**Background**

We build small automated cells for laboratories and light assembly shops and sell them from a catalogue. The cells are narrow, and a robot on the bench takes the space that the work needs. We want a compact six-axis arm that hangs from the cell's ceiling frame. We expect to sell 400 a year.

**Goals**

- Reach 450 mm from the shoulder to the wrist centre. The shoulder is at most 400 mm below the frame, and the bench is 800 mm below it.
- Carry 2.5 kg, centred up to 50 mm beyond the tool flange, with up to 3 g acting on it, gravity included.
- Take the tool from one side of the mount to the other directly beneath it, without swinging round through the cell.
- Turn the first axis at least ±160°, and every axis at 250°/s or more.
- Repeat a position within ±0.05 mm.
- Bring 12 signal wires, two network lines and two 6 mm air lines at 0.5 MPa to outlets on the moving arm. Nothing loose may catch on the work.
- Cost at most 5,000 euros to build, without the controller.

**Constraints**

- The frame has two parallel flats, 12 mm thick and 130 mm apart. Their bolt rows are 152 mm apart, for M8 or M10 bolts and 6 mm dowels. There is 250 mm of height above the mounting face.
- Mass is at most 25 kg, for lifting overhead.
- The tool face follows ISO 9409-1-31.5-4-M5.
- A separate controller supplies 200 V three-phase motor power and 24 V through two cables.
- The arm must hold its position when power is lost.
- A person may push the flange sideways with 250 N. The arm may give way, but must not be damaged.
- It works indoors above open samples, so no grease may drip.

# The design

**Getting the tool past the arm's own shoulder**

The crossing under the mount decides the layout. An ordinary arm changes sides in one of two ways. It can turn its first axis half a turn, which sweeps the cell. Or it can hang straight down, and with 450 mm of reach and a 57 mm wrist below a shoulder at 344 mm, the flange would be at 851 mm, under the bench top. So I want the upper arm to swing up and over, inside the shoulder structure, while the forearm folds past it.

This needs a C-shaped first link, open on one side, that carries the upper arm from its foot. A yoke with two sides would be stiffer, but its second side would stand where the forearm has to pass.

Equal links of 225 mm would fold completely, but they need a deep C. The tallest thing on the elbow, an air fitting, reaches 76 mm from J3, so the C's underside has to be about 80 mm beyond the link length. For 225 mm that puts the shoulder 409 mm below the frame, over the limit. I take 160 mm and 290 mm. The underside is then 240 mm above J2, the fitting sweeps to 236 mm, and the shoulder is at 344 mm. The price is a wrist that comes no nearer to J2 than 290 − 160 = 130 mm, which still lets the tool pass below the shoulder.

Sideways, the forearm lies on the J1 axis. Its fork covers reach 54 mm from the middle and the upper arm's front is at 62 mm, so with the fork square to the arm they pass with 8 mm between them. When J4 turns, the covers' corners come to about 61 mm, which leaves only 1 mm, so the corners must be cut back or J4 kept square there.

**Torque at each joint**

With the arm level, the payload puts 2.5 × 9.81 × 0.557 = 13.7 N m on J2. I estimate 19 N m for the links, so J2 holds about 33 N m, and about 98 N m at 3 g. A 0.48 N m motor through 120:1 at 80% gives 46 N m continuously, and the reducer allows 113 N m at repeated peaks. At 6000 rpm it turns at 300°/s; I rate it at 297°/s.

J3 carries 9.7 N m from the payload alone. The small reducer that suits the wrist is rated at 5 N m, so J3 gets the large unit too, at 100:1. One actuator for three joints also serves the cost target, because its turned parts are made 1,200 times a year. At J4 and J5 the payload makes at most 2.5 × 9.81 × 0.107 = 2.6 N m, or 7.9 N m at 3 g. Size 11 reducers take 5 N m rated and 11 N m at peak.

Repeatability rules out ordinary planetary gears: one arc minute of play at 507 mm is 0.15 mm. Strain-wave reducers have practically none, and their crossed-roller bearings can carry a link from one side, as the C requires.

Each of J1 to J4 has a spring-applied brake on its motor shaft. At J2, 0.8 N m × 120 = 96 N m holds the 33 N m.

**Nineteen lines through a turning shaft**

Lines outside the arm would catch on the work, so the actuators are hollow. The rotor shaft is bored 27 mm, and a slow aluminium sleeve inside it leaves 24.5 mm for the harness. The nineteen lines through J1 fill 49% of that. User lines end at the elbow, on a 15-way socket, two network sockets and two air fittings. Only the four wrist motor lines go on through J4's 11.5 mm bore.

Twist is the hard part. Each link has one tie, with a slack loop between ties. At J1, 180° over 406 mm of bundle is 443°/m. J4 is worst, at 195° over 344 mm, or 567°/m. I order torsion-rated cable for 720°/m. The lines lie side by side and dry, because the covers over them are not sealed and grease could drip through.

The 200 V lines have their own plugs. The brake board in the base carries only low voltage.

**Wrist motors in the fork**

The J5 motor is 86 mm long, too long to stand on its own axis between cheeks 62 mm apart. The J5 and J6 motors therefore lie side by side across the fork, and each drives a belt in one cheek. J5's belt turns its gearhead directly. J6's turns a cross shaft in the hollow trunnion, then a mitre pair, then a second gearhead behind the tool flange. The motor plates slide in slots, 1.5 mm away from the wrist for tension and 4 mm toward it to free the belt.

**Making 400 a year**

The C-arm would need a billet of about 108 × 268 × 380 mm, or 30 kg, for a link of under 6 kg with its drive. I therefore sand-cast C-arm, upper arm, elbow and fork in A356 and mill only the seats, recesses and faces that need it. Casting asks for draft, even walls and windows for the core prints. It also gives the C a closed, cored column with 8 mm walls, much stiffer in twist than an open channel. The small wrist body and the mounting plate are milled from 6061-T6.

Most curved covers are ABS mouldings with 2 mm walls, shaped for plain open-and-shut tools. The flat covers and the C's rolled one are laser-cut sheet, and the base box is one folded steel blank.

The joint screws set the castings' temper. An M3 at 4.4 kN presses 150 MPa into its seat under a 7 mm hardened washer, and an M4 at 5.3 kN 154 MPa under an 8 mm one, so the foundry must deliver T6, with at least 165 MPa yield. Twelve screws at a friction of 0.15 carry 293 N m. The elbow's hood leaves room for eight, which carry 195 N m against J3's peak of 107 N m.

**Building and servicing it**

Actuators are built and run in on the bench, then bolted on from J1 outward. The fork takes three bench units: the wrist, the J5 gearhead and the trunnion, and then the two motors on their plates. The wrist lines go through J4 before the fork is bolted on. The rest of the harness is threaded later, its plugs passed through the sleeves one at a time. It is tied in the base before the box goes on, and in the arm before the covers do. The base box opens at one side for the board, its cell and the plugs. The elbow's connector plate comes off to reach the J4 plugs.

**Check against the brief**

- Reach: met, 160 + 290 = 450 mm. Shoulder: met, 344 mm below the frame.
- Payload: met for holding, with J2 at about 71% of its rating. At 3 g J2's reducer carries up to 98 of its 113 N m, but the motors must also speed up their own rotors, whose inertia must be worked out before the full acceleration is tested.
- Crossing beneath the mount: met. Some pairs of J2 and J3 angles would bring the forearm against the C. The controller bars them, but there are no hard stops, and a stop on one joint cannot bar a pair of angles, so the controller's limits must be safety-rated before release.
- First axis: met, ±180°. Speed: met, 297°/s at the slowest axes.
- Repeatability: to be tested.
- Services: met, with 15 wires, two network lines and two air lines for 0.59 MPa. The twist figures assume even twist from tie to tie; bends will upset that, so the harness needs a life test.
- Frame: met, with bolt rows 152 mm apart, except for the motor cable's bend. The box is 115 mm wide, about 117 mm over its screw heads, and the gland tops out 205 mm above the mounting face, which leaves 45 mm for the cables to bend. At four diameters the 9 mm cable takes all of that, so its bending radius must be confirmed.
- Mass: met, about 19 kg before the harness, which has 6 kg in hand.
- Tool face: met in bolt circle, threads, pilot, dowel hole and 40 mm rim. That rim alone would leave the gearhead's 50 mm opening in the wrist uncovered, so the tool flange widens to 49 mm inside the opening, with 0.5 mm of air all round. Controller: met, with two cables through one gland.
- Holding without power: met at J1 to J4. J3's brake holds 80 N m, against less than J2's 33, and J4's 15 against the payload's 2.6. The brakes inside the J5 and J6 motors are to be tested under load.
- Side push: to be tested. At full reach J1 sees 250 × 0.507 = 127 N m, J2 160 N m with the load it holds, and J4 and J5 up to 16.9 N m, below the reducers' momentary 191 and 25 N m. In a 3 g move J1 and J2 could see up to 225 N m, so the controller's current limits must let them give way before 191 N m. The castings need a proof load, and the tilting ratings of the J1 and J4 bearings must be confirmed. I expect the C to let the tool move about 1 mm.
- Drips: not met yet. Lip seals, O-rings and a gasket close the gears' greased spaces, but the crossed-roller bearings of J1 to J4 have no outer seal in the model yet, and need one. The harness has no grease to drip, which may cost it some of its life in twist, so its life test must be done dry.
- Cost: not costed; quotes must be added up against the 5,000 euros. The castings, the shared actuator and the folded and laser-cut sheet serve it.

design.py (build123d, millimetres) builds the pieces and their assembly, and ends with product, the parts list, where each made piece names the folder of its shop programs. Its other words: bodies: what moves as one, the first standing still; joins: how the copies of a body hold; joints: a tree, each at 0 in the pose drawn; flexible: thin and springy; couples: gears, screws, belts and cables; cables: drawn only; order: each copy with the way it comes from, and how far; show: about six seconds of the product at work; stands: false if it is held, hung or bolted down; mounted: what a wall, door or bench holds; yearly: how many are made in a year; spec: the ratings, loads, sizes and flows of such a product; drives: what moves each axis; tools: tool points with their payload. Part 1 of 4:

FILE: design.py
"""Ceiling-mounted folding six-axis arm: 450 reach, 2.5 kg payload, 19 kg.

Each link has its own frame. Base and C-arm: origin where J1 and J2 cross, z up, y to the back.
Upper arm: origin on J2, z toward J3. Elbow and fork: origin on J3, x along the forearm.
Wrist: origin on J5, the flange toward -z. J2, J3 and J5 lie along y.
"""
import math
from contextlib import contextmanager
from functools import cache
from typing import NamedTuple

from build123d import *


# ---- Axes and pose
SHOULDER_HEIGHT = 53.5
UPPER_ARM, FOREARM, WRIST = 160, 290, 57
BASE_TURN, UPPER_ARM_LEAN, FOREARM_DROP = 90, 40, 15

# ---- Shop practice
STOCK, DRAFT, POCKET_DRAFT, CAST_FILLET, BOSS_BLEND = 2, 1.2, 2, 3, 4.5  # sand castings
SKIN, SKIN_DRAFT, NOTCH = 2, 1, 7  # mouldings: wall, draft, width of a screw's notch
GROOVE_W, GROOVE_DEPTH = 0.6, 0.8  # the shadow groove at a moulding's seam
SEAM, LEAD, PRESS, SLIP, BOND = 0.4, 0.5, 0.01, 0.03, 0.04
TIGHT, EASY, GRIP = 0.02, 0.09, 0.3  # a plug over its socket; an e7 pilot under its size; a rubber plug over its hole
PITCH = {2: 0.4, 2.5: 0.45, 3: 0.5, 4: 0.7, 5: 0.8}
CLEAR = {2.5: 2.9, 3: 3.4, 4: 4.5}
DRILL_POINT, SINK_D = 140, 6.72  # ISO 10642 M3 head


class Unit(NamedTuple):
    """A hollow actuator. z runs from the reducer's output face to the encoder."""
    output_d: float
    output_len: float
    output_pcd: float
    output_screws: int
    cover: float  # thickness of the output cover
    spigot_d: float
    ring_d: float
    ring_pcd: float
    ring_screws: int
    face: float  # the circular spline's face
    cam_d: float
    shaft_d: float
    shoulder_d: float
    bearing_d: float
    bearing_w: float
    seal_d: float
    stator_d: float
    stator_len: float
    rotor_d: float
    body_d: float
    flange_d: float
    mount_pcd: float
    mount_screw: int
    brake_pcd: float

    split = property(lambda u: u.front - HOUSING_PILOT)  # motor flange to housing
    seat = property(lambda u: u.face + 15)  # the face that lies on the link
    front = property(lambda u: u.face + 8.5)  # inner side of the front bearing
    stator = property(lambda u: u.front + RETAINER_T + 1.5)
    rear = property(lambda u: u.stator + u.stator_len + 1.5)  # inner side of the rear bearing
    back = property(lambda u: u.rear + u.bearing_w + 2)
    shaft_end = property(lambda u: u.back + BRAKE_HUB_LEN + CODE_RING_LEN)
    end = property(lambda u: u.shaft_end + CODE_GAP + PCB)  # back of the encoder board
    cap = property(lambda u: u.end + BUSH_FLANGE + CAP_T)  # back of the encoder cap
    seal = property(lambda u: u.cover + 1.5)
    cam_screw = property(lambda u: u.face - 10.5)
    key = property(lambda u: u.shaft_end - KEY_LEN)  # from here to its end the shaft has a flat for brake hub and code ring
    hub_d = property(lambda u: u.shaft_d + 8)
    brake_d = property(lambda u: u.body_d - 6)
    brake_pilot = property(lambda u: u.bearing_d + 3)
    sleeve_d = property(lambda u: u.shaft_d - 2 * (SHAFT_WALL + SLEEVE_GAP))
    way = property(lambda u: u.sleeve_d - 2 * SLEEVE_WALL)  # the harness runs in this bore
    bush_d = property(lambda u: u.shaft_d + 1)
    sleeve_pcd = property(lambda u: u.shaft_d + 4)
    dowel_r = property(lambda u: (u.spigot_d + u.output_d) / 4)
    output_bolts = property(lambda u: circle_of(u.output_pcd, u.output_screws, 90 + 180 / u.output_screws))
    earth_r = property(lambda u: u.mount_pcd / 2)
    ring_bolts = property(lambda u: circle_of(u.ring_pcd, u.ring_screws))
    mount_bolts = property(lambda u: circle_of(u.mount_pcd, 6))
    housing_bolts = property(lambda u: circle_of(u.mount_pcd, 2, 90))
    retainer_bolts = property(lambda u: circle_of(u.bearing_d + 8, 3, 180 / u.ring_screws))
    brake_bolts = property(lambda u: circle_of(u.brake_pcd, 4, 45))
    sleeve_bolts = property(lambda u: circle_of(u.sleeve_pcd, 2))


class Header(NamedTuple):
    """A board header; mated is its height with the plug in."""
    name: str
    length: float
    width: float
    height: float
    mated: float


# ---- Actuators: size 20 with 100 W for J1 to J3, size 11 with 30 W for J4
LARGE = Unit(output_d=90, output_len=21.5, output_pcd=74, output_screws=12, cover=5, spigot_d=60, ring_d=70, ring_pcd=62, ring_screws=12,
             face=29, cam_d=50, shaft_d=30, shoulder_d=33, bearing_d=42, bearing_w=7, seal_d=37, stator_d=68, stator_len=18,
             rotor_d=45, body_d=74, flange_d=90, mount_pcd=83, mount_screw=4, brake_pcd=59)
SMALL = Unit(output_d=62, output_len=15, output_pcd=56, output_screws=6, cover=3, spigot_d=44, ring_d=46, ring_pcd=40, ring_screws=6,
             face=22.5, cam_d=28, shaft_d=17, shoulder_d=19.5, bearing_d=26, bearing_w=5, seal_d=23, stator_d=48, stator_len=14,
             rotor_d=27, body_d=54, flange_d=78, mount_pcd=70, mount_screw=3, brake_pcd=38)
SPIGOT_LEN, RING_PILOT, HOUSING_PILOT, BRAKE_PILOT_LEN = 2.5, 2, 3.5, 2.5
SHAFT_WALL, SEAL_W, FLAT_DEPTH, FLAT_LEN, KEY_LEN = 1.5, 3.5, 0.5, 6, 13
RETAINER_T, NIP = 2.5, 0.2  # the fixed bearing stands proud of its seat by the nip, which covers its ISO 492 width tolerance
BRAKE_LEN, BRAKE_HUB_LEN, DISC_AT, DISC_T, SPLINES = 11, 10, 7.1, 1.8, 12
CODE_RING_LEN, CODE_GAP, PCB, LEAD_HOLE = 5.5, 0.8, 1.6, 4.5
SLEEVE_HEAD, SLEEVE_WALL, SLEEVE_GAP, BUSH_FLANGE, CAP_T = 2, 0.85, 0.4, 1, 1.5
TONGUE_LEN, TONGUE_EDGE, WRIST_LANE = 10, -2.5, 1.8  # the J4 sleeve's tongue, and the four wrist lines that are tied to it
BULKHEAD, DOWEL_D, DOWEL_LEN = 8, 4, 8
OUTPUT_GRIP, OUTPUT_SPOT = 7, 7.5  # J1 to J3: the wall under an output screw, and its spot face
HARD_WASHER_D, HARD_WASHER_T = {3: 7, 4: 8}, 1  # under the screws that hold a size 20 unit to a casting
HEAD_ROOM = 3.2  # depth of an M3 counterbore
MOTOR_PLUG, SIGNAL_PLUG, PLUG_H, PLUG_IN, PLUG_OUT = 10, 8, 4, 5, 5  # one row of four at 2.5 pitch; two rows of four at 1.5
SPRING_GAP = 1  # fitted height of the wave spring
SPOT_D, LUG_SEAT = 9.6, 7.4  # spot face for an M4 head or an earth lug; wall under the lug
WASHER_T, LOCK_WASHER_T, LUG_T, LUG_END = 0.8, 0.5, 0.8, (0, 5.4, 11)

# ---- Base
PLATE_HALF, PLATE_FRONT, PLATE_BACK, PLATE_Z, PLATE_T, PLATE_CORNER = 85, -72, 125, 329, 15, 3
PLATE_TOP = PLATE_Z + PLATE_T
MOUNT_X, MOUNT_HOLES, MOUNT_DOWEL_Y = 76, ((-63, 9), (-49, 11), (-8, 9), (45, 11), (67, 9)), 2
EARTH_AT = (-50, 116)
BOX_HALF, BOX_FRONT, BOX_BACK, BOX_TOP, BOX_T = 57.5, -57.5, 95.5, 504, 2
BOX_TAB_Z, BOX_TAB, BOX_FOOT, BOX_FOOT_FROM, BOX_RELIEF = (370, 458), 16, 14, -50, 2
FOOT_SCREWS = [(x, y) for x in (-42, 42) for y in (BOX_FRONT - 8, BOX_BACK + 8)]
PANEL_SCREWS = [(y, z) for y in (BOX_FRONT + 9, BOX_BACK - 9) for z in (381, 448)]
GLAND_AT, GLAND_THREAD, GLAND_H, UNIONS_AT, UNION_THREAD = (12, 60), 25, 45, ((-38, -7), (-16, -9)), 12
BASE_DSUB_AT, BASE_LAN_AT = (-20, -36), ((15, -36), (34, -36))
BOARD_W, BOARD_D, BOARD_Y, BOARD_LIFT = 96, 48, 66, 8
BOARD_HOLES = [(x, y) for x in (-43, 43) for y in (-19, 19)]
AXIS_HEADER, CONTROLLER_HEADER = Header("Axis", 9.9, 5, 6.5, 8.8), Header("Controller", 15.9, 5, 6.5, 8.8)  # JST PHD
LAMP_HEADER, HEADER_WALL, HEADER_FLOOR = Header("Lamp", 5.9, 4.5, 6, 8), 0.5, 1.5  # JST PH
BOARD_PLUGS = {"lamp": (-43, 0, LAMP_HEADER), **{f"J{k}": (12 * k - 42, -19, AXIS_HEADER) for k in range(1, 7)}, "controller": (27, 19, CONTROLLER_HEADER)}
BLOCK_W, BLOCK_D, BLOCK_H, BLOCK_Z, BLOCK_PITCH, BLOCK_SCREW_X, POLE_PITCH = 97, 16, 18, 452, 14, 45, 2.5
INNER_EARTH_AT, CLINCH_HOLE = (44, -40), 5.4
BOX_STUDS = [(x, 405) for x in (GLAND_AT[0], -30)]  # one for the supply's earth alone, one for the bond to the block
GLAND_CABLES = ((-3.3, 9), (5.2, 6))  # place across the gland and diameter of the motor and the signal cable

# ---- C-arm
DRUM_R, DRUM_TOP, C_UNDER, C_WALL, C_EDGE = 53, 327, 240, 8, 4
C_STEP_Y, C_TOP, C_COVER_Y, C_COVER_T = 40, 300, 66, 3
C_KNEE, C_FRONT, C_BACK, C_BACK_R, C_BEND_Z = (136, 168, 204), 168, 215, 135, 190
C_PLAN = ((53, 60), (49, 152), (38, 218))  # half width at y
FOOT_Y, FOOT_ROOM_R, POCKET_R, CABLE_WAY = 140, 47, 47.5, 46
C_COVER_END, C_PANEL_TOP, LAMP_Z, LAMP_SIZE = 178, 160, 169, (76, 11, 5)
LAMP_SCREWS, LAMP_LEAD_X = [(x, LAMP_Z) for x in (-28, 28)], 16
C_TOP_WINDOW, C_BACK_WINDOW, C_FOOT_WINDOW = (78, 124), (96, 134), 60  # the duct is a closed box between them
C_BOSSES = ((54, 2, 257), (54, 61, 257), (51.5, 120, 257), (47, 170, 226), (44, 191, 183), (42.5, 201, 122))
C_TOP_SCREWS = [(s * x, y) for x, y in ((48.5, 73), (45.8, 140)) for s in (-1, 1)]
C_STEP_SCREWS, C_STEP_SEAT = [(x, 48) for x in (-48.5, 48.5)], C_TOP + 2
C_TAIL_SCREWS = [(x, 184) for x in (-28, 28)]
C_PANEL_SCREWS = [(s * x, z) for x, z in ((28, 155), (43, 25.5), (25.5, -43)) for s in (-1, 1)]
TIE_PITCH, TIE_W, TIE_T, TIE_BACK_AT, STAY_REACH = 44, 12, 1.5, (203.5, 115), 80
BUNDLE_W, BUNDLE_H, BAND_T, BAND_W = 20, 17.5, 1.1, 3.6  # the tied harness and its cable tie
BRACKET_AT, BRACKET_FACE, BRACKET_H, BRACKET_TIE, BRACKET_HALF, STANDOFF_LEN = -41, -7.8, 16, 9, 13, 60
STAY_TIE_Z = TIE_BACK_AT[1] + STAY_REACH
J1_OUT, J2_OUT = PLATE_Z - LARGE.seat, FOOT_Y - LARGE.seat

# ---- Upper arm
ARM_R, ARM_WAIST, ARM_BLEND, ARM_FRONT, ARM_BACK, ARM_WALL = 53.5, 48.5, 40, 62, 139, 7.5
ARM_LID_Y, ARM_LID_Z, ARM_CROWN, ARM_EDGE = 120, 57, 17, 3
ARM_PANEL_INSET, ARM_PANEL_TOP, ARM_PANEL_T = 5, 100, 2.5
ARM_PANEL_SCREWS = [(-43.5, 3), (43.5, 3), (0, -43.5), (-36, 80), (36, 80)]
ARM_CAP_SCREWS = [(s * x, z) for x, z in ((36, 80), (38, 122)) for s in (-1, 1)]
ARM_TIE_Z, ARM_TIE_LIFT, ARM_MOTOR_ROOM, ARM_MOTOR_ROOM_Z = 46, 3, 48.2, (UPPER_ARM - 29, UPPER_ARM + 22)
GUSSET_H, GUSSET_LEN, GUSSET_BLEND = 20, 28, 10  # under the cap, each side wall runs out onto the J3 ring
J3_OUT = ARM_FRONT - LARGE.seat

# ---- Elbow and barrel
ELBOW_R, ELBOW_BACK, ELBOW_FACE, ELBOW_HUB_R, ELBOW_ROOM_R, ELBOW_ROOM_HALF = 53.5, 61, -40, 50.5, 45, 38
ELBOW_POCKET = LARGE.output_d + 1.5
NOSE_X, NOSE_HALF, NOSE_BACK, NOSE_ROOM_X = 58, 44.5, 35, 47
HOOD_X, HOOD_Y, HOOD_WALL = (-23, 11), -79, 8
HOOD_PAD_X, HOOD_PAD_Z = (-17, -2), (-45, 0, 45)
NOSE_TAPS_X, NOSE_TAPS_Y = 44, (-20, 0, 20)
AIR_X, AIR_Y, AIR_SEAT, AIR_FLAT = -14, (-65, -49), 49, (-3, -41)
AIR_INNER_SEAT, ELBOW_EARTH_AT = 38.5, (40.5, 29)
ELBOW_STANDOFF = (20, 6)  # length and stud
FACE_T, FACE_SCREWS = 1.5, [(x, s * z) for x, z in ((20, 45), (52, 39.5)) for s in (-1, 1)]
SOCKET_Y, DSUB_Z, LAN_Z = -58, 19, (-16, -34)
SOCKET_SCREWS = [(-74.5, 45), (-74.5, 0), (-74.5, -45), (-50, 47), (-50, -47)]
DSUB_CUT, DSUB_PITCH, LAN_CUT, LAN_PITCH = (26, 10), 33.3, (15, 14), 20.5  # IEC 60807 shell A; RJ45 panel coupler
CAP_OUTLINE, CAP_SLOPE_END = ((0, 48), (22, 41), (41, 28), (46, 0)), (42, -50)
CAP_SCREWS = [(y, z) for y in (-44, 0) for z in (-42.5, 42.5)]
BARREL_R, BARREL_X, COLLAR_X, COLLAR_RELIEF = 44, (58.5, 143.6), (144.4, 177.7), (3.5, 2)
BARREL_SCREWS_X, COLLAR_SCREW_X, SHELL_SCREW_Z, RIB_HALF, RIB_TOP = (65, 79), 171.5, 36.5, 8.5, 40
TUBE_R, TUBE_WALL, TUBE_FLANGE, J4_OUT = 31.5, 4.5, 10, 154
J4_SEAT, WRIST_TIE_AT = J4_OUT - SMALL.seat, SPIGOT_LEN + SLEEVE_HEAD + TONGUE_LEN - BAND_W

# ---- Fork
FORK_X, FORK_DISC, FORK_HALF, FORK_SIDE, FORK_GAP, FORK_NOSE_R, FORK_KNEE = 178, 5, 31, 43, 31, 27, 285
CROTCH_X, CROTCH_R = 222, 9
CHEEK_HUB_R, CHEEK_RELIEF_X, LUG_GAP = 26, 246, 1.5  # the near cheek is cast thinner round its hub, so that the wrist lug passes
BAY_X, BAY_HALF, FORK_WAY, TAIL_D, WINDOW_PRINT = (182, 218.5), 27, 38, 63, 25
TAIL_FLARE = 3.5  # the tail widens into the disc behind the spot faces of the J4 screws
CHEEK_FLOOR, BELT_FLOOR, RECESS_START, MOTOR_RECESS_END, BELT_RECESS_END, RECESS_R = 36, 40, 186, 239, 277, 3.2
FORK_SCREWS = [(x, z) for x in (182, 283) for z in (-27, 27)]
FORK_COVER_H, FORK_COVER_RAMP, FORK_COVER_DRAFT = (11, 9), (243, 262), 6
FORK_SLOT_AT, FORK_SLOT = (201, 29), (11, 6)
ACCESS_D, J4_GRIP = 6.5, 25
FORK_ACCESS_D = 10  # plugged ways for the driver in the crotch
MOTOR_X, MOTOR_Z, MOTOR_SQUARE, MOTOR_PILOT, MOTOR_PCD, MOTOR_LEN = 201, 13, 25, 20, 28, {30: 86, 15: 82}
PLUG_WAY_X, PLUG_WAY_HALF, WRIST_LINE_X = 181, 23, 184.3
WRIST_SOCKET_AT = {MOTOR_PLUG: (-14.8, 2.3, 85), SIGNAL_PLUG: (-14.8, -7.7, 81)}  # their mouths, from the middle of the motor plate
ANGLED_IN, ANGLED_OUT, ANGLED_NECK, SOCKET_WALL = 4, 4, 3, 0.8
MOTOR_PLATE_T, MOTOR_SLOTS, MOTOR_TRAVEL = 2, ((26, -8), (26, 8)), (-1.5, 4)  # toward the wrist, 3.7 frees the belt
BELT_Y, BELT_W, BELT_T, PULLEY_TEETH, PULLEY_D, PULLEY_W, SPINDLE_D = 45, 6, 1.2, 24, 14.8, 8, 5  # 2 mm pitch

# ---- Wrist
WRIST_X, WRIST_HALF, WRIST_Z, WRIST_BAND, WRIST_EDGE = (-28, 35), 28, (-52, 34), (26, 2), 3
WRIST_CAP_TOP, WRIST_CROWN_R, WRIST_COVER_X, WRIST_COVER_EDGE = 52, 90, 51, 4
CHAMBER_X, CHAMBER_Y, CHAMBER_FLOOR, CHAMBER_R, CHAMBER_CORNER = (-20.5, 19), (-18, 11.5), -13, 7.5, (8, 13)
LID_X, LID_Y, LID_T, GASKET_T, GASKET_SQUEEZE = (-25.5, 27), (-25.5, 25.5), 3, 1, 0.2
LID_SCREWS = [(-21.5, -21.5), (-20, 18.5), (11, 19), (23, -10.5), (12, -21.5)]
WRIST_POCKET_HALF, WRIST_POCKET_Z, WRIST_POCKET_FLOOR = 17, (-48, 28), 27
WRIST_CAP_SCREWS = [(23, -22), (23, 22)]
WRIST_COVER_SCREWS = [(s * y, z) for y, z in ((22, 29), (23, -47)) for s in (-1, 1)]
WRIST_TAP_AT = (-23, -47)
TRUNNION_T, TRUNNION_SCREWS, TRUNNION_OUTLINE = 2.5, [(30, 14), (30, -8)], [(35, 25, 1), (-23, 25, 8)]
WRIST_LUG_T, WRIST_LUG_SCREWS, WRIST_LUG_OUTLINE = 5, [(4, -32), (13, -32)], [(-3, -25.4), (-1, -37, 4), (18, -37, 4), (21, -25.4)]
TRUNNION_START, TRUNNION_END, TRUNNION_PILOT, TRUNNION_SEAT = 22, 40, 24, 13
TRUNNION_FLANGE, TRUNNION_BOSS, TRUNNION_PCD = 37, 22, 29.5
SUPPORT_BORE, SUPPORT_D, SUPPORT_W, SUPPORT_AT = 35, 44, 5, 33  # 6707
TRUNNION_GRIP = SUPPORT_AT + SUPPORT_W - WRIST_HALF
HEAD_HUB_D, HEAD_BODY_D, HEAD_FLANGE_D, HEAD_PCD, HEAD_NOSE, HEAD_SEAT, HEAD_LEN = 30, 40, 49.5, 45, 3.5, 20.5, 25  # size 11 gearheads
HEAD_INNER_PCD, HEAD_OUTER_PCD, HEAD_SPIGOT, HEAD_DOWEL, HEAD_DOWEL_R, HEAD_SHOULDER = 13, 18, (6, 3.5), (3, 6), 12.5, 9
HEAD_DOWEL_SEAT = (HEAD_DOWEL[0] - 0.03, 3.5)  # H7: the ISO 2338 h8 dowel is tight in wrist body and tool flange, and slides in the gearhead
BEVEL_MODULE, BEVEL_TEETH, BEVEL_BACK, BEVEL_SCREW, BEVEL_WAY = 1, 20, 20, 16.5, 22.5
CROSS_BEARING_D, CROSS_BEARING_W, CROSS_SHAFT_FROM, CROSS_COLLAR_D = 16, 5, 11, 7  # 625
FLANGE_D, FLANGE_T, FLANGE_HUB_D, FLANGE_LEN, FLANGE_LIP, FLANGE_RECESS = 40, 5.5, 49, 10, 3, 7.5  # the hub covers the gearhead's opening from inside
TOOL_PCD, TOOL_PILOT = 31.5, 20  # ISO 9409-1-31.5-4-M5
J5_OUT, J6_OUT = CHEEK_FLOOR - HEAD_SEAT, FLANGE_LEN - WRIST

X, Y, Z = Vector(1, 0, 0), Vector(0, 1, 0), Vector(0, 0, 1)


# ======================================================================== sketch and feature helpers
def at_x(x):
    """Sketch plane with coordinates (y, z); its normal is +x."""
    return Plane.YZ.offset(x)


def at_y(y):
    """Sketch plane with coordinates (x, z); its normal is -y."""
    return Plane.XZ.offset(-y)


def at_z(z):
    return Plane.XY.offset(z)


def polar(r, angle):
    return r * math.cos(math.radians(angle)), r * math.sin(math.radians(angle))


def circle_of(pcd, count, first=0):
    return [polar(pcd / 2, first + 360 * k / count) for k in range(count)]


def lean(height, angle=DRAFT):
    return height * math.tan(math.radians(angle))


def outline(corners):
    """A polygon; a corner's third number is its radius."""
    points = [c[:2] for c in corners]
    if sum(a[0] * b[1] - a[1] * b[0] for a, b in zip(points, points[1:] + points[:1])) < 0:
        points.reverse()
    with BuildSketch() as sketch:
        Polygon(*points, align=None)
        for x, y, radius in (c for c in corners if len(c) == 3):
            fillet(sketch.vertices().sort_by_distance((x, y, 0))[0], radius)
    return sketch.sketch


def both_sides(corners):
    """The corners, and back along their mirror image about the sketch's x."""
    return [*corners, *((c[0], -c[1], *c[2:]) for c in reversed(corners))]


def window(x0, x1, y0, y1, radius=0):
    return outline([(x, y, radius) if radius else (x, y) for x, y in ((x0, y0), (x1, y0), (x1, y1), (x0, y1))])


def discs(d, *centres):
    with BuildSketch() as sketch, Locations(*(centres or [(0, 0)])):
        Circle(d / 2)
    return sketch.sketch


def prism(sketch, plane, start, end):
    """The sketch, drawn out between two coordinates of at_x, at_y or at_z."""
    way = plane(end).origin - plane(start).origin
    with BuildPart() as body:
        extrude(plane(start) * sketch, way.length, dir=way.normalized())
    return body.part


def drafted(sketch, plane, parting, *ends, angle=DRAFT):
    """The sketch at a parting, narrowing from there to each end."""
    with BuildPart() as body:
        for end in ends:
            height = (plane(end).origin - plane(parting).origin).dot(plane(0).z_dir)
            half = extrude(sketch, abs(height), dir=Z, taper=angle, mode=Mode.PRIVATE)
            add(plane(parting) * (half if height > 0 else half.mirror(Plane.XY)))
    return body.part


def turned(profile):
    """A solid of revolution about z from (diameter, z) pairs."""
    with BuildPart() as body:
        revolve(Plane.XZ * outline([(p[0] / 2, *p[1:]) for p in profile]), Axis.Z)
    return body.part


def tube(outer, inner, z0, z1):
    return turned([(inner, z0), (outer, z0), (outer, z1), (inner, z1)])


def rounded(body, axis, end, radius):
    """The body with the edges of its first (0) or last (-1) face along the axis rounded."""
    return body.fillet(radius, body.edges().group_by(axis)[end])


class Drilling(NamedTuple):
    kind: str  # drill, tap, ream, spot (flat bottom) or sink (countersunk)
    at: tuple
    into: Vector
    d: float
    depth: float
    blind: bool = False

    core = property(lambda h: {"tap": h.d - PITCH.get(h.d, 0), "ream": round(h.d - 0.2, 1)}.get(h.kind, h.d))
    core_depth = property(lambda h: h.depth + {"tap": 3 * PITCH.get(h.d, 0), "ream": 1}.get(h.kind, 0))


def drill(holes):
    """Cuts a table of holes out of the part that is being built."""
    tools = []
    for h in holes:
        profile = [(0, 0), (SINK_D, 0), (h.d, (SINK_D - h.d) / 2)] if h.kind == "sink" else [(0, 0), (h.d, 0)]
        profile.append((h.d, h.depth))
        if h.blind:
            profile += [(h.core, h.depth), (h.core, h.core_depth), (0, h.core_depth + lean(h.core / 2, 90 - DRILL_POINT / 2))]
        else:
            profile.append((0, h.depth))
        tools.append(Plane(h.at, z_dir=h.into) * turned(profile))
    add(tools, mode=Mode.SUBTRACT)


def bore(at, into, d, depth):
    """Cuts an H7 seat with its lead-in out of the part that is being built."""
    add(Plane(at, z_dir=into) * turned([(0, 0), (d + 2 * LEAD, 0), (d, LEAD), (d, depth), (0, depth)]), mode=Mode.SUBTRACT)


def cut(*bodies):
    add(list(bodies), mode=Mode.SUBTRACT)


def keep(body):
    add(body, mode=Mode.INTERSECT)


def flat(d, z, length=FLAT_LEN):
    """A flat on the +y side of a shaft, for a set screw or a D-bore."""
    return prism(window(-d, d, d / 2 - FLAT_DEPTH, d), at_z, z - length / 2, z + length / 2)


def bend(corner, first, second, t):
    """Section of sheet bent square, inside radius t: the outside corner, and the signed lengths of the two legs."""
    (x, y), u, v = corner, math.copysign(t, first), math.copysign(t, second)
    return outline([(x, y, 2 * t), (x + first, y), (x + first, y + v), (x + u, y + v, t), (x + u, y + second), (x, y + second)])


HEAD_BOLTS = circle_of(HEAD_PCD, 4, 45) + circle_of(HEAD_PCD, 2)
J5_BOLTS = [(z, x) for x, z in HEAD_BOLTS]  # a quarter turn on, clear of the belt
HEAD_OUTER_BOLTS, HEAD_INNER_BOLTS = circle_of(HEAD_OUTER_PCD, 2, 20) + circle_of(HEAD_OUTER_PCD, 2, -20), circle_of(HEAD_INNER_PCD, 4, 45)
TRUNNION_BOLTS, TRUNNION_JACKS = circle_of(TRUNNION_PCD, 4, 45), circle_of(TRUNNION_PCD, 2)
MOTOR_BOLTS, TOOL_BOLTS = circle_of(MOTOR_PCD, 2, 45), circle_of(TOOL_PCD, 4, 45)
TIE_BOLTS, DSUB_BOLTS, LAN_BOLTS = circle_of(TIE_PITCH, 2), circle_of(DSUB_PITCH, 2), circle_of(LAN_PITCH, 2, 90)


# ======================================================================== base
def mounting_plate_holes():
    def down(kind, points, d, depth=PLATE_T):
        return [Drilling(kind, (x, y, PLATE_TOP), -Z, d, depth, depth < PLATE_T) for x, y in points]
    return [*(h for y, d in MOUNT_HOLES for h in down("drill", [(-MOUNT_X, y), (MOUNT_X, y)], d)),
            *down("ream", [(-MOUNT_X, MOUNT_DOWEL_Y), (MOUNT_X, MOUNT_DOWEL_Y)], 6),
            *down("drill", LARGE.mount_bolts, CLEAR[4]),
            *down("tap", [EARTH_AT], 4), *down("tap", [*FOOT_SCREWS, *BRACKET_BOLTS, INNER_EARTH_AT], 4, 9),
            *down("tap", [(x, y + BOARD_Y) for x, y in BOARD_HOLES], 3, 8)]


def plate_outline():
    return window(-PLATE_HALF, PLATE_HALF, PLATE_FRONT, PLATE_BACK, PLATE_CORNER)


@cache
def make_mounting_plate():
    with BuildPart() as plate:
        extrude(at_z(PLATE_Z) * plate_outline(), PLATE_T)
        bore((0, 0, PLATE_Z), Z, LARGE.body_d, PLATE_T)
        drill(mounting_plate_holes())
    return plate.part


def socket_cutouts(dsub, lans):
    """Panel cut-outs of one DA-15 and two RJ45, their long sides along x."""
    with BuildSketch() as sketch:
        with Locations(dsub):
            RectangleRounded(*DSUB_CUT, 1)
            with GridLocations(DSUB_PITCH, 0, 2, 1):
                Circle(1.6)
        with Locations(*lans):
            Rectangle(*LAN_CUT)
            with GridLocations(0, LAN_PITCH, 1, 2):
                Circle(1.1)
    return sketch.sketch


def box_top_cutouts():
    with BuildSketch() as sketch:
        add([discs(GLAND_THREAD + 0.4, GLAND_AT), discs(UNION_THREAD + 0.4, *UNIONS_AT), socket_cutouts(BASE_DSUB_AT, BASE_LAN_AT)])
    return sketch.sketch


def base_box_holes():
    return [*(Drilling("drill", (BOX_HALF - BOX_T, y, z), -X, CLINCH_HOLE, BOX_T) for y, z in PANEL_SCREWS),
            *(Drilling("drill", (x, BOX_BACK, z), -Y, 4, BOX_T) for x, z in BOX_STUDS),
            *(Drilling("drill", (x, y, PLATE_TOP), Z, CLEAR[4], BOX_T) for x, y in FOOT_SCREWS),
            *(Drilling("drill", (s * BLOCK_SCREW_X, BOX_BACK, BLOCK_Z), -Y, CLEAR[3], BOX_T) for s in (-1, 1))]


@cache
def make_base_box():
    """One sheet: the closed side, with front, back and top bent from it; front and back have a foot and a tab."""
    t, r, left, right = BOX_T, 2 * BOX_T, -BOX_HALF, BOX_HALF - BOX_T
    low, high = PLATE_TOP + r + BOX_RELIEF, BOX_TOP - r - BOX_RELIEF
    with BuildPart() as box:
        add(prism(bend((left, BOX_TOP), right - left, PLATE_TOP + SEAM - BOX_TOP, t), at_y, BOX_FRONT + r, BOX_BACK - r))
        add(prism(window(left + r + BOX_RELIEF, right, BOX_FRONT + t + SEAM, BOX_BACK - t - SEAM), at_z, BOX_TOP - t, BOX_TOP))
        for y, inward in ((BOX_FRONT, 1), (BOX_BACK, -1)):
            add(prism(bend((left, y), 2 * r + BOX_RELIEF, inward * 2 * r, t), at_z, low, high))
            add(prism(window(left + r + BOX_RELIEF, right, low, BOX_TOP), at_y, y, y + inward * t))
            add(prism(bend((y + inward * t, PLATE_TOP), -inward * (BOX_FOOT + t), 2 * r, t), at_x, BOX_FOOT_FROM, right))
            cut(prism(window(right - r - BOX_RELIEF, right, BOX_TAB_Z[0] - t, BOX_TAB_Z[1] + t), at_y, y, y + inward * t))
            add(prism(bend((right, y), -2 * r, inward * BOX_TAB, t), at_z, *BOX_TAB_Z))
        cut(prism(box_top_cutouts(), at_z, BOX_TOP - t, BOX_TOP))
        drill(base_box_holes())
    return box.part


def sheet(shape, holes, t):
    with BuildPart() as plate:
        with BuildSketch():
            add(shape)
            add(holes, mode=Mode.SUBTRACT)
        extrude(amount=t)
    return plate.part


@cache
def make_service_panel():
    return sheet(window(BOX_FRONT + 1.5, BOX_BACK - 1.5, PLATE_TOP + SEAM, BOX_TOP, 2), discs(CLEAR[4], *PANEL_SCREWS), BOX_T)


@cache
def make_brake_board():
    """Switches the six brakes, and feeds the six encoders and their back-up from a lithium cell."""
    return sheet(window(-BOARD_W / 2, BOARD_W / 2, -BOARD_D / 2, BOARD_D / 2), discs(3.2, *BOARD_HOLES), PCB)


# ======================================================================== C-arm, parted on x = 0
def c_plan(inset):
    """The arm seen from above: the drum, and flanks that close in toward the back."""
    (x0, y0), (x1, y1), (x2, y2) = C_PLAN
    side = [(x0 - inset, 0), (x0 - inset, y0, 200), (x1 - inset, y1, 30), (2 * x2 - x1 - inset, 2 * y2 - y1)]
    with BuildSketch() as sketch:
        add(outline([*side, *((-p[0], *p[1:]) for p in reversed(side))]))
        Circle(DRUM_R - inset)
    return sketch.sketch


def c_throat(inset):
    """The inner side of the C, from the drum down the column."""
    return [(-2 * DRUM_R, C_UNDER + inset), (C_KNEE[0] + inset / 2, C_UNDER + inset, 10 + inset),
            (C_KNEE[1] + inset, C_KNEE[2] + inset / 2, 80 + inset), (C_FRONT + inset, -DRUM_R)]


def c_half(profile, inset, edge):
    """The half on +x of what the side profile and the plan have in common, with the throat's edge rounded."""
    with BuildPart() as half:
        add(drafted(profile, at_x, -10, 2 * DRUM_R))
        keep(prism(c_plan(inset), at_z, 0, 2 * DRUM_TOP))
        throat = [f for f in half.faces() if abs(f.normal_at().X) < 0.1 and f.center().Z > 1 and f.normal_at().dot(Y + Z) < -0.5 and f.area > 100 and f.center().X > 5]
        rim = [e for f in throat for e in f.edges() if e.bounding_box().max.X > -9 and e.center().Z > 1 and sum(e in g.edges() for g in throat) == 1]
        fillet(rim, edge)
        split(bisect_by=Plane.YZ)
        if inset:  # the duct's roof too
            fillet(half.edges().sort_by_distance((DRUM_R, C_BACK - 25, C_UNDER + 10))[0], edge)
    return half.part


@cache
def c_arm_outside():
    """As cast, with stock on the top, the foot's face and the back."""
    with BuildSketch() as profile:
        with Locations((C_BACK - C_BACK_R, C_BEND_Z)):
            Circle(C_BACK_R)
        add(outline([(-2 * DRUM_R, -DRUM_R), (C_BACK + STOCK + 1, -DRUM_R), (C_BACK + STOCK + 1, C_BEND_Z - 8), (C_BACK - 1, C_BEND_Z),
                     (C_COVER_Y, DRUM_TOP), (-2 * DRUM_R, DRUM_TOP)]))
        add(outline([*c_throat(0), (2 * C_BACK, -DRUM_R), (2 * C_BACK, C_TOP + C_COVER_T + 1), (-2 * DRUM_R, C_TOP + C_COVER_T + 1)]), mode=Mode.INTERSECT)
    with BuildSketch() as crown:
        add(c_plan(0))
        add(outline([(0, -2 * DRUM_R), (2 * DRUM_R, -2 * DRUM_R), (2 * DRUM_R, C_STEP_Y - 22), (20, DRUM_R + 1, 60), (0, DRUM_R + 1.5)]), mode=Mode.INTERSECT)
    with BuildPart() as foot:
        add(prism(discs(2 * DRUM_R), at_y, FOOT_Y - 10, C_BACK + 10))
        keep(drafted(window(FOOT_Y - STOCK - 1, C_BACK + STOCK + 1, -2 * DRUM_R, 2 * DRUM_R), at_x, -10, 2 * DRUM_R))
        split(bisect_by=Plane.YZ)
    with BuildPart() as arm:
        add(c_half(profile.sketch, 0, C_EDGE))
        add(prism(crown.sketch, at_z, C_TOP, DRUM_TOP + 10))
        cut(prism(outline([(0, DRUM_TOP + STOCK + 1), (60, DRUM_TOP + STOCK + 1 - lean(60)), (60, DRUM_TOP + 20), (0, DRUM_TOP + 20)]), at_y, -60, 60))
        add(foot.part)
        add([drafted(discs(11, (y, z)), at_x, x - 4, x, angle=15) for x, y, z in C_BOSSES])
        mirror(about=Plane.YZ)
    return arm.part


@cache
def c_arm_core():
    """The cable duct, the room of the J2 motor and the pocket of the J1 reducer, with their prints."""
    far, deck = C_BACK + 25, J1_OUT - BULKHEAD - STOCK
    back, roof, above = C_BACK - C_WALL, C_TOP - C_WALL, C_TOP + 25
    (low, high), (near, beyond) = C_BACK_WINDOW, C_TOP_WINDOW
    r = C_BACK_R - C_WALL
    sweep = math.asin((roof - C_BEND_Z) / r)
    profile = outline([*c_throat(C_WALL), (far, -DRUM_R), (far, C_FOOT_WINDOW), (back, C_FOOT_WINDOW, 3), (back, low, 3), (far, low), (far, high), (back, high, 3),
                       (back, C_BEND_Z + r * math.tan(sweep / 2), r - 12), (back - r * (1 - math.cos(sweep)), roof, 10),
                       (beyond, roof, 3), (beyond, above), (near, above), (near, roof, 3),
                       (DRUM_R + 1, roof, 5), (DRUM_R + 1, deck, 6), (-2 * DRUM_R, deck)])
    ledge = TIE_PITCH / 2 - 6
    with BuildPart() as core:
        add(c_half(profile, C_WALL, CAST_FILLET))
        cut(drafted(window(C_FRONT - 2.5, TIE_BACK_AT[0] + 2.5, TIE_BACK_AT[1] - 6.5, TIE_BACK_AT[1] + 6.5, 1), at_x, DRUM_R, ledge))
        mirror(about=Plane.YZ)
        add(turned([(0, deck - 2), (CABLE_WAY, deck - 2), (CABLE_WAY, J1_OUT + STOCK - 0.5), (2 * POCKET_R, J1_OUT + STOCK, CAST_FILLET),
                    (2 * POCKET_R, DRUM_TOP + 25), (0, DRUM_TOP + 26)]))
        floor = FOOT_Y + BULKHEAD + STOCK
        add(Plane((0, 0, 0), z_dir=Y) * turned([(0, FOOT_Y - 26), (LARGE.body_d - 2 * STOCK, FOOT_Y - 25), (LARGE.body_d - 2 * STOCK, floor),
                                                (2 * FOOT_ROOM_R, floor + 0.3, CAST_FILLET), (2 * FOOT_ROOM_R, far + 1), (0, far + 2)]))
    return core.part


def c_arm_holes():
    bolts, mounts = LARGE.output_bolts, LARGE.mount_bolts
    return [*(Drilling("spot", (x, y, C_UNDER), Z, OUTPUT_SPOT, J1_OUT - OUTPUT_GRIP - C_UNDER) for x, y in bolts),
            *(Drilling("drill", (x, y, J1_OUT - OUTPUT_GRIP), Z, CLEAR[3], OUTPUT_GRIP) for x, y in bolts),
            Drilling("ream", (0, LARGE.dowel_r, J1_OUT), -Z, DOWEL_D, DOWEL_LEN / 2 + 0.5, True),
            *(Drilling("spot", (x, FOOT_Y + BULKHEAD + 5, z), -Y, SPOT_D, 5) for x, z in mounts),
            Drilling("spot", (0, FOOT_Y + LUG_SEAT + 6, LARGE.earth_r), -Y, SPOT_D, 6),
            Drilling("tap", (0, FOOT_Y, LARGE.earth_r), Y, 4, BULKHEAD + STOCK),
            *(Drilling("drill", (x, FOOT_Y, z), Y, CLEAR[4], BULKHEAD) for x, z in mounts),
            *(Drilling("tap", (x, y, C_TOP), -Z, 3, 7, True) for x, y in C_TOP_SCREWS),
            *(Drilling("spot", (x, y, C_STEP_SEAT + 3), -Z, ACCESS_D, 3) for x, y in C_STEP_SCREWS),
            *(Drilling("tap", (x, y, C_STEP_SEAT), -Z, 3, 7, True) for x, y in C_STEP_SCREWS),
            *(Drilling("tap", (x, C_BACK, z), -Y, 3, 9, z < C_FOOT_WINDOW) for x, z in C_TAIL_SCREWS + C_PANEL_SCREWS + LAMP_SCREWS),
            *(Drilling("tap", (s * TIE_PITCH / 2, *TIE_BACK_AT), -Y, 4, 8, True) for s in (-1, 1)),
            Drilling("drill", (LAMP_LEAD_X, C_BACK, LAMP_Z), -Y, CLEAR[4], C_WALL + 1),
            *(Drilling("tap", (s * x, y, z), -s * X, 4, 10) for x, y, z in C_BOSSES[:-1] for s in (-1, 1)),
            *(Drilling("tap", (s * x, y, z), -s * X, 4, 4, True) for x, y, z in C_BOSSES[-1:] for s in (-1, 1))]


@cache
def make_c_arm():
    with BuildPart() as arm:
        add(c_arm_outside())
        cut(c_arm_core())
        # faces: drum, cover seats, foot, cable ledges
        cut(prism(window(-60, 60, -60, 60), at_z, DRUM_TOP, DRUM_TOP + 10), prism(window(-60, 60, C_COVER_Y, C_BACK), at_z, C_TOP, C_TOP + 10))
        cut(prism(window(-60, 60, -60, C_TOP), at_y, C_BACK, C_BACK + 10), prism(discs(120), at_y, FOOT_Y - 10, FOOT_Y))
        cut(prism(tie_seat(TIE_BACK_AT[1]), at_y, TIE_BACK_AT[0], TIE_BACK_AT[0] + 5))
        # seats of the J1 output and the J2 motor
        cut(prism(discs(LARGE.output_d + 2), at_z, J1_OUT, J1_OUT + 10))
        bore((0, 0, J1_OUT), -Z, LARGE.spigot_d, SPIGOT_LEN + 0.5)
        bore((0, FOOT_Y, 0), Y, LARGE.body_d, BULKHEAD + 3)
        drill(c_arm_holes())
    return arm.part


def tie_seat(at):
    return window(-TIE_PITCH / 2 - 7, TIE_PITCH / 2 + 7, at - 16, at + 16, 9)


@cache
def make_cable_plate():
    with BuildSketch() as holes:
        add(discs(CLEAR[4], (-TIE_PITCH / 2, 0), (TIE_PITCH / 2, 0)))
        with GridLocations(TIE_PITCH / 2, 0, 2, 1):
            SlotOverall(6, 2.5, rotation=90)
    return sheet(window(-TIE_PITCH / 2 - 6, TIE_PITCH / 2 + 6, -TIE_W / 2, TIE_W / 2, 2), holes.sketch, TIE_T)


def bracket_foot():
    """A bar for two screws, and an arm toward the joint's axis."""
    (x, half), bar = (BRACKET_AT, BRACKET_HALF), TIE_PITCH / 2 + 6
    return outline(both_sides([(x - TIE_W / 2, bar, 2), (x + TIE_W / 2, bar, 2), (x + TIE_W / 2, half, 2), (BRACKET_FACE, half)]))


def bracket_notches():
    """They keep the tie on the upright leg, as (y, z)."""
    with BuildSketch() as sketch, Locations(*((s * BRACKET_HALF, BRACKET_TIE) for s in (-1, 1))):
        RectangleRounded(2 * BRACKET_HALF - BUNDLE_W, BAND_W + 2, 0.8)
    return sketch.sketch


BRACKET_BOLTS = [(BRACKET_AT, y) for y, _ in TIE_BOLTS]


@cache
def make_cable_bracket():
    """Holds the harness on a joint's axis, which is z."""
    with BuildPart() as bracket:
        add(prism(bend((BRACKET_FACE, 0), 2 * BRACKET_AT, BRACKET_H, TIE_T), at_y, -TIE_PITCH, TIE_PITCH))
        keep(prism(bracket_foot(), at_z, 0, BRACKET_H))
        cut(prism(discs(CLEAR[4], *BRACKET_BOLTS), at_z, 0, TIE_T), prism(bracket_notches(), at_x, BRACKET_FACE - TIE_T, BRACKET_FACE))
    return bracket.part

@cache
def make_cable_stay():
    """A bar for two screws, and an arm that holds the harness high in the column, about midway between J1 and J2."""
    bar, tip = TIE_PITCH / 2 + 6, STAY_REACH + BRACKET_H - BRACKET_TIE
    shape = Rot(0, 0, 90) * outline(both_sides([(-TIE_W / 2, bar, 2), (TIE_W / 2, bar, 2), (TIE_W / 2, BRACKET_HALF, 4), (tip, BRACKET_HALF, 2)]))
    return sheet(shape, [discs(CLEAR[4], *TIE_BOLTS), Pos(0, STAY_REACH - BRACKET_TIE) * bracket_notches()], TIE_T)


def c_cover_holes():
    return [*(Drilling("drill", (x, y, C_TOP + C_COVER_T), -Z, CLEAR[3], C_COVER_T) for x, y in C_TOP_SCREWS),
            *(Drilling("drill", (x, C_BACK + C_COVER_T, z), -Y, CLEAR[3], C_COVER_T) for x, z in C_TAIL_SCREWS)]


def c_back_line(lift):
    """What lies under the cover's inner (0) or outer (its thickness) face."""
    with BuildSketch() as sketch:
        with Locations((C_BACK - C_BACK_R, C_BEND_Z)):
            Circle(C_BACK_R + lift)
        add(window(0, C_BACK + lift, C_COVER_END, C_BEND_Z))
        add(window(C_COVER_Y + SEAM, 2 * C_BACK, C_COVER_END, C_TOP + lift), mode=Mode.INTERSECT)
        fillet(sketch.vertices().group_by(Axis.Y)[-1].sort_by(Axis.X)[-1], C_COVER_T + lift)
    return sketch.sketch


@cache
def make_c_arm_cover():
    with BuildPart() as cover:
        with BuildSketch(Plane.YZ):
            add(c_back_line(C_COVER_T))
            add(c_back_line(0), mode=Mode.SUBTRACT)
        extrude(amount=DRUM_R, both=True)
        keep(prism(c_plan(0), at_z, 0, DRUM_TOP))
        drill(c_cover_holes())
    return cover.part


@cache
def make_c_arm_panel():
    half = C_PLAN[-1][0]
    with BuildSketch() as shape:
        Circle(DRUM_R)
        add(window(-half, half, 0, C_PANEL_TOP, 3))
    return sheet(shape.sketch, discs(CLEAR[3], *C_PANEL_SCREWS), C_COVER_T)


# ======================================================================== upper arm, parted at its front
ARM_PARTING = ARM_FRONT - STOCK


def arm_outline(inset, z0=-100, z1=300, corner=0, bosses=()):
    """Two round ends and a waist; cut square at z0 and z1, and round the screw bosses."""
    with BuildSketch() as sketch:
        add([discs(2 * (ARM_R - inset), (0, 0), (0, UPPER_ARM)), window(inset - ARM_WAIST, ARM_WAIST - inset, 0, UPPER_ARM)])
        fillet([v for v in sketch.vertices() if 1 < v.Y < UPPER_ARM - 1], ARM_BLEND + inset)
        add(window(-100, 100, z0, z1), mode=Mode.INTERSECT)
        if corner:
            fillet([v for v in sketch.vertices() if min(abs(v.Y - z0), abs(v.Y - z1)) < 0.01], corner)
        for x, z in bosses:
            out = math.degrees(math.atan2(0, x)) if x else -90
            with Locations(Location((x, z), out) * Pos(15, 0)):
                SlotCenterToCenter(30, 7, mode=Mode.SUBTRACT)
        for grow in (-BOSS_BLEND, BOSS_BLEND) if bosses else ():
            offset(amount=grow)
    return sketch.sketch


@cache
def upper_arm_outside():
    """As cast, with the two pockets that open to the back."""
    top = ARM_BACK + STOCK
    with BuildPart() as arm:
        add(drafted(arm_outline(0, z1=UPPER_ARM), at_y, ARM_PARTING, top))
        cut(prism(outline([(ARM_LID_Y + STOCK, ARM_LID_Z + STOCK + 0.5, CAST_FILLET), (top, ARM_LID_Z + STOCK), (top, 300), (ARM_LID_Y + STOCK, 300)]), at_x, -60, 60))
        floor = ARM_FRONT + BULKHEAD + 1
        crest = floor + GUSSET_H
        ramp = [(top, UPPER_ARM - lean(top - ARM_PARTING)), (crest, UPPER_ARM - lean(crest - ARM_PARTING), GUSSET_BLEND),
                (floor, UPPER_ARM + GUSSET_LEN, GUSSET_BLEND), (floor, 300), (top, 300)]
        with BuildPart():  # the J3 ring with its two gussets
            add(drafted(discs(2 * (ARM_R - SKIN - 1), (0, UPPER_ARM)), at_y, ARM_PARTING, ARM_LID_Y))
            cut(prism(outline(ramp), at_x, -60, 60))
        with BuildSketch(mode=Mode.PRIVATE) as duct:
            add(arm_outline(ARM_WALL, ARM_LID_Z + 6, corner=8, bosses=ARM_CAP_SCREWS))
            add(window(-ARM_MOTOR_ROOM, ARM_MOTOR_ROOM, *ARM_MOTOR_ROOM_Z, 24))
        cut(rounded(drafted(duct.sketch, at_y, ARM_LID_Y + STOCK, floor, angle=POCKET_DRAFT), Axis.Y, 0, 2))
        cut(rounded(drafted(discs(2 * POCKET_R), at_y, top, J2_OUT + STOCK, angle=POCKET_DRAFT), Axis.Y, 0, CAST_FILLET))
        cut(drafted(discs(LARGE.body_d - 2 * STOCK, (0, UPPER_ARM)), at_y, floor, ARM_PARTING, angle=POCKET_DRAFT))
    return arm.part


@cache
def upper_arm_core():
    """The cable room behind the front panel, with its print."""
    room = arm_outline(ARM_PANEL_INSET + 4, z1=ARM_PANEL_TOP - 4, corner=8, bosses=ARM_PANEL_SCREWS)
    with BuildPart() as core:
        add(rounded(drafted(room, at_y, ARM_PARTING, J2_OUT - BULKHEAD - 1, ARM_PARTING - 20), Axis.Y, -1, 2))
        add(drafted(discs(CABLE_WAY), at_y, J2_OUT - BULKHEAD - 2, J2_OUT + STOCK))
    return core.part


def arm_panel_outline(gap):
    return arm_outline(ARM_PANEL_INSET - gap, z1=ARM_PANEL_TOP + gap, corner=12 + gap)


def upper_arm_holes():
    bolts = LARGE.output_bolts
    mounts = [(x, z + UPPER_ARM) for x, z in LARGE.mount_bolts]
    return [*(Drilling("spot", (x, ARM_FRONT, z), Y, OUTPUT_SPOT, J2_OUT - OUTPUT_GRIP - ARM_FRONT) for x, z in bolts),
            *(Drilling("drill", (x, J2_OUT - OUTPUT_GRIP, z), Y, CLEAR[3], OUTPUT_GRIP) for x, z in bolts),
            Drilling("ream", (0, J2_OUT, LARGE.dowel_r), -Y, DOWEL_D, DOWEL_LEN / 2 + 0.5, True),
            *(Drilling("spot", (x, ARM_FRONT + BULKHEAD + 4, z), -Y, SPOT_D, 4) for x, z in mounts),
            Drilling("spot", (0, ARM_FRONT + LUG_SEAT + 4, UPPER_ARM - LARGE.earth_r), -Y, SPOT_D, 4),
            Drilling("tap", (0, ARM_FRONT, UPPER_ARM - LARGE.earth_r), Y, 4, BULKHEAD),
            *(Drilling("drill", (x, ARM_FRONT, z), Y, CLEAR[4], BULKHEAD) for x, z in mounts),
            *(Drilling("spot", (s * TIE_PITCH / 2, J2_OUT - BULKHEAD - 2, ARM_TIE_Z), Y, 9, 2) for s in (-1, 1)),
            *(Drilling("tap", (s * TIE_PITCH / 2, J2_OUT - BULKHEAD, ARM_TIE_Z), Y, 4, 8, True) for s in (-1, 1)),
            *(Drilling("tap", (x, ARM_FRONT + ARM_PANEL_T, z), Y, 3, 7, True) for x, z in ARM_PANEL_SCREWS),
            *(Drilling("tap", (x, ARM_LID_Y, z), -Y, 3, 7.5, True) for x, z in ARM_CAP_SCREWS)]


@cache
def make_upper_arm():
    with BuildPart() as arm:
        add(upper_arm_outside())
        cut(upper_arm_core())
        keep(prism(outline([(ARM_FRONT, -60), (ARM_BACK, -60), (ARM_BACK, ARM_LID_Z), (ARM_LID_Y, ARM_LID_Z), (ARM_LID_Y, 300), (ARM_FRONT, 300)]), at_x, -60, 60))
        keep(rounded(prism(arm_outline(0), at_y, ARM_FRONT, ARM_BACK), Axis.Y, 0, ARM_EDGE))
        cut(prism(arm_panel_outline(2 * SEAM), at_y, ARM_FRONT, ARM_FRONT + ARM_PANEL_T))
        cut(prism(discs(LARGE.output_d + 2), at_y, J2_OUT, J2_OUT + 10))
        bore((0, J2_OUT, 0), -Y, LARGE.spigot_d, SPIGOT_LEN + 0.5)
        bore((0, ARM_FRONT, UPPER_ARM), Y, LARGE.body_d, BULKHEAD + 3)
        drill(upper_arm_holes())
    return arm.part


def upper_arm_panel_holes():
    return [Drilling("sink", (x, z, ARM_PANEL_T), -Z, CLEAR[3], ARM_PANEL_T) for x, z in ARM_PANEL_SCREWS]


@cache
def make_upper_arm_panel():
    with BuildPart() as panel:
        extrude(arm_panel_outline(0), ARM_PANEL_T)
        drill(upper_arm_panel_holes())
    return panel.part


# ======================================================================== elbow housing, parted on y = 0
ALONG_X = Plane((0, 0, 0), x_dir=Z, z_dir=X)
ELBOW_DECK = J3_OUT - BULKHEAD - 1


@cache
def elbow_outside():
    """As cast: the drum with its connector hood, the nose, and the tube that carries the J4 motor."""
    side = [(10, NOSE_HALF + 6), (33, NOSE_HALF, 40), (NOSE_X, NOSE_HALF, 3)]
    face, hood, deck = ELBOW_FACE - STOCK, HOOD_X[1] + STOCK, ELBOW_DECK - STOCK
    with BuildPart() as elbow:
        add(rounded(drafted(discs(2 * ELBOW_R), at_y, 0, HOOD_Y, ELBOW_BACK + STOCK), Axis.Y, 0, 2))
        cut(prism(outline([(hood + 1, face), (hood, HOOD_Y - 1), (70, HOOD_Y - 1), (70, face)]), at_z, -60, 60))
        cut(prism(outline([(HOOD_X[0], deck), (HOOD_X[0] + lean(60), deck + 60), (-70, deck + 60), (-70, deck)]), at_z, -60, 60))
        add(drafted(discs(2 * ELBOW_HUB_R), at_y, deck, ELBOW_BACK + STOCK))
        add(drafted(outline(both_sides(side)), at_y, 0, face, NOSE_BACK))
        root = J4_SEAT - TUBE_FLANGE
        add(ALONG_X * turned([(0, NOSE_X - 5), (2 * TUBE_R + 5, NOSE_X - 5), (2 * TUBE_R + 5, NOSE_X - 1), (2 * TUBE_R, NOSE_X + 1.5, CAST_FILLET),
                              (2 * TUBE_R, root - 3, CAST_FILLET), (SMALL.flange_d, root),
                              (SMALL.flange_d, J4_SEAT + STOCK - 0.5), (0, J4_SEAT + STOCK + 0.5)]))
        add(drafted(window(NOSE_X - 5, BARREL_SCREWS_X[1] + 5, -RIB_TOP, RIB_TOP, 2), at_y, 0, -RIB_HALF, RIB_HALF))
        for z in HOOD_PAD_Z:
            add(drafted(window(HOOD_PAD_X[0] - 4, HOOD_PAD_X[1] + 4.5, z - 4, z + 4, 3.9), at_y, HOOD_Y + 3, HOOD_Y - 1, angle=3))
        cut(rounded(drafted(discs(ELBOW_POCKET - 2 * STOCK), at_y, ELBOW_BACK + STOCK, J3_OUT + STOCK), Axis.Y, 0, CAST_FILLET))
    return elbow.part


@cache
def elbow_core():
    """The wiring room and the tube's bore, with prints at the back, the face and the tube's end."""
    half, rough = ELBOW_ROOM_HALF, SMALL.body_d - 2 * STOCK
    side = [(-40, half + 1), (-11, half + 1, 3), (-7, ELBOW_ROOM_R, 4), (12, ELBOW_ROOM_R, 6), (24, half - 1, 6), (NOSE_ROOM_X, half - 1, 6)]
    air_pad = [(-40, half), (-7, half, 3), (-3, ELBOW_ROOM_R, 4)]
    neck = J4_OUT - SMALL.back - 4
    with BuildPart() as core:
        add(ALONG_X * turned([(0, NOSE_ROOM_X - 8), (2 * (TUBE_R - TUBE_WALL) + 1, NOSE_ROOM_X - 8), (2 * (TUBE_R - TUBE_WALL) + 1, neck + 6),
                              (rough, neck + 10), (rough, J4_SEAT + 25), (0, J4_SEAT + 26)]))
        cut(drafted(window(0, NOSE_ROOM_X + 5, -50, 50), at_y, ELBOW_DECK + 30, ELBOW_DECK - 4))
        room = drafted(outline(air_pad + both_sides(side)[3:]), at_y, 0, HOOD_Y + HOOD_WALL, ELBOW_DECK)
        add(rounded(rounded(room, Axis.Y, 0, 2), Axis.Y, -1, CAST_FILLET))
        add(drafted(window(-70, HOOD_X[0] - STOCK, -60, 60), at_y, 0, HOOD_Y - 8, ELBOW_DECK - STOCK))
        add(drafted(discs(CABLE_WAY), at_y, ELBOW_DECK - 1, J3_OUT + STOCK))
    return core.part


J3_BOLTS = [(x, z) for x, z in circle_of(LARGE.output_pcd, 12) if not HOOD_X[0] < x < HOOD_X[1]]  # those that the hood leaves free


def elbow_holes():
    return [*(Drilling("spot", (x, J3_OUT - OUTPUT_GRIP - 5, z), Y, OUTPUT_SPOT, 5) for x, z in J3_BOLTS),
            Drilling("spot", (ELBOW_EARTH_AT[0], J3_OUT - LUG_SEAT - 6, ELBOW_EARTH_AT[1]), Y, SPOT_D, 6),
            Drilling("tap", (ELBOW_EARTH_AT[0], J3_OUT - LUG_SEAT, ELBOW_EARTH_AT[1]), Y, 4, 8, True),
            *(Drilling("drill", (x, J3_OUT, z), -Y, CLEAR[3], OUTPUT_GRIP) for x, z in J3_BOLTS),
            Drilling("ream", (polar(LARGE.dowel_r, 105)[0], J3_OUT, -polar(LARGE.dowel_r, 105)[1]), -Y, DOWEL_D, DOWEL_LEN / 2 + 0.5, True),
            *(Drilling("tap", (J4_SEAT, y, z), -X, 3, 14) for z, y in SMALL.mount_bolts),
            *(Drilling("tap", (x, ELBOW_FACE, z), Y, 4, 8, True) for x, z in FACE_SCREWS),
            *(Drilling("tap", (x, HOOD_Y - 1, z), Y, 4, 5, True) for x in HOOD_PAD_X for z in HOOD_PAD_Z),
            *(Drilling("tap", (HOOD_X[1], y, z), -X, 3, 6, True) for y, z in SOCKET_SCREWS),
            *(Drilling("tap", (HOOD_X[0], y, z), X, 3, 7.5, True) for y, z in CAP_SCREWS),
            *(Drilling("tap", (x, -RIB_HALF, s * SHELL_SCREW_Z), Y, 3, 2 * RIB_HALF) for x in BARREL_SCREWS_X for s in (-1, 1)),
            *(Drilling("tap", (NOSE_TAPS_X, y, NOSE_HALF), -Z, 3, 4.5, True) for y in NOSE_TAPS_Y),
            *(Drilling("tap", (x, ELBOW_DECK, z), Y, 4, 7, True) for x, z in BRACKET_BOLTS),
            *(Drilling("tap", (AIR_X, y, AIR_SEAT), -Z, 5, 13) for y in AIR_Y)]


def air_flat():
    """The step in the hood on which the two outer air fittings stand."""
    return window(-60, AIR_FLAT[0], -100, AIR_FLAT[1], 5.5)


def air_seat():
    """The sealing face of the two inner air fittings, as (y, z)."""
    return window(AIR_Y[0] - 7.5, AIR_Y[1] + 7.5, AIR_INNER_SEAT - 6, AIR_INNER_SEAT, 2.1)


@cache
def make_elbow_housing():
    with BuildPart() as elbow:
        add(elbow_outside())
        cut(elbow_core())
        # faces: connector plate, cap, J3 rim, J4 seat
        cut(prism(window(HOOD_X[1], 70, -90, ELBOW_FACE), at_z, -60, 60), prism(window(-70, HOOD_X[0], -90, ELBOW_DECK), at_z, -60, 60))
        cut(prism(discs(120), at_y, ELBOW_BACK, ELBOW_BACK + 10), prism(discs(100), at_x, J4_SEAT, J4_SEAT + 10))
        cut(prism(discs(ELBOW_POCKET), at_y, J3_OUT, ELBOW_BACK))
        cut(prism(air_seat(), at_x, HOOD_X[0], AIR_X + 6), prism(air_flat(), at_z, AIR_SEAT, ELBOW_R))
        bore((0, J3_OUT, 0), -Y, LARGE.spigot_d, SPIGOT_LEN + 0.5)
        bore((J4_SEAT, 0, 0), -X, SMALL.body_d, SMALL.back - SMALL.seat)
        drill(elbow_holes())
    return elbow.part


FACE_EDGE = [(HOOD_X[1], 51), (19, 51, 10), (33, NOSE_HALF - 0.5, 20), (NOSE_X - 0.5, NOSE_HALF - 0.5, 4)]


def connector_plate_outline():
    return outline(both_sides(FACE_EDGE))


def connector_plate_cutouts():
    """The upright leg's openings, as (z, y)."""
    with BuildSketch() as sketch:
        add(socket_cutouts((DSUB_Z, SOCKET_Y), [(z, SOCKET_Y) for z in LAN_Z]))
        add(discs(CLEAR[3], *((z, y) for y, z in SOCKET_SCREWS)))
    return sketch.sketch
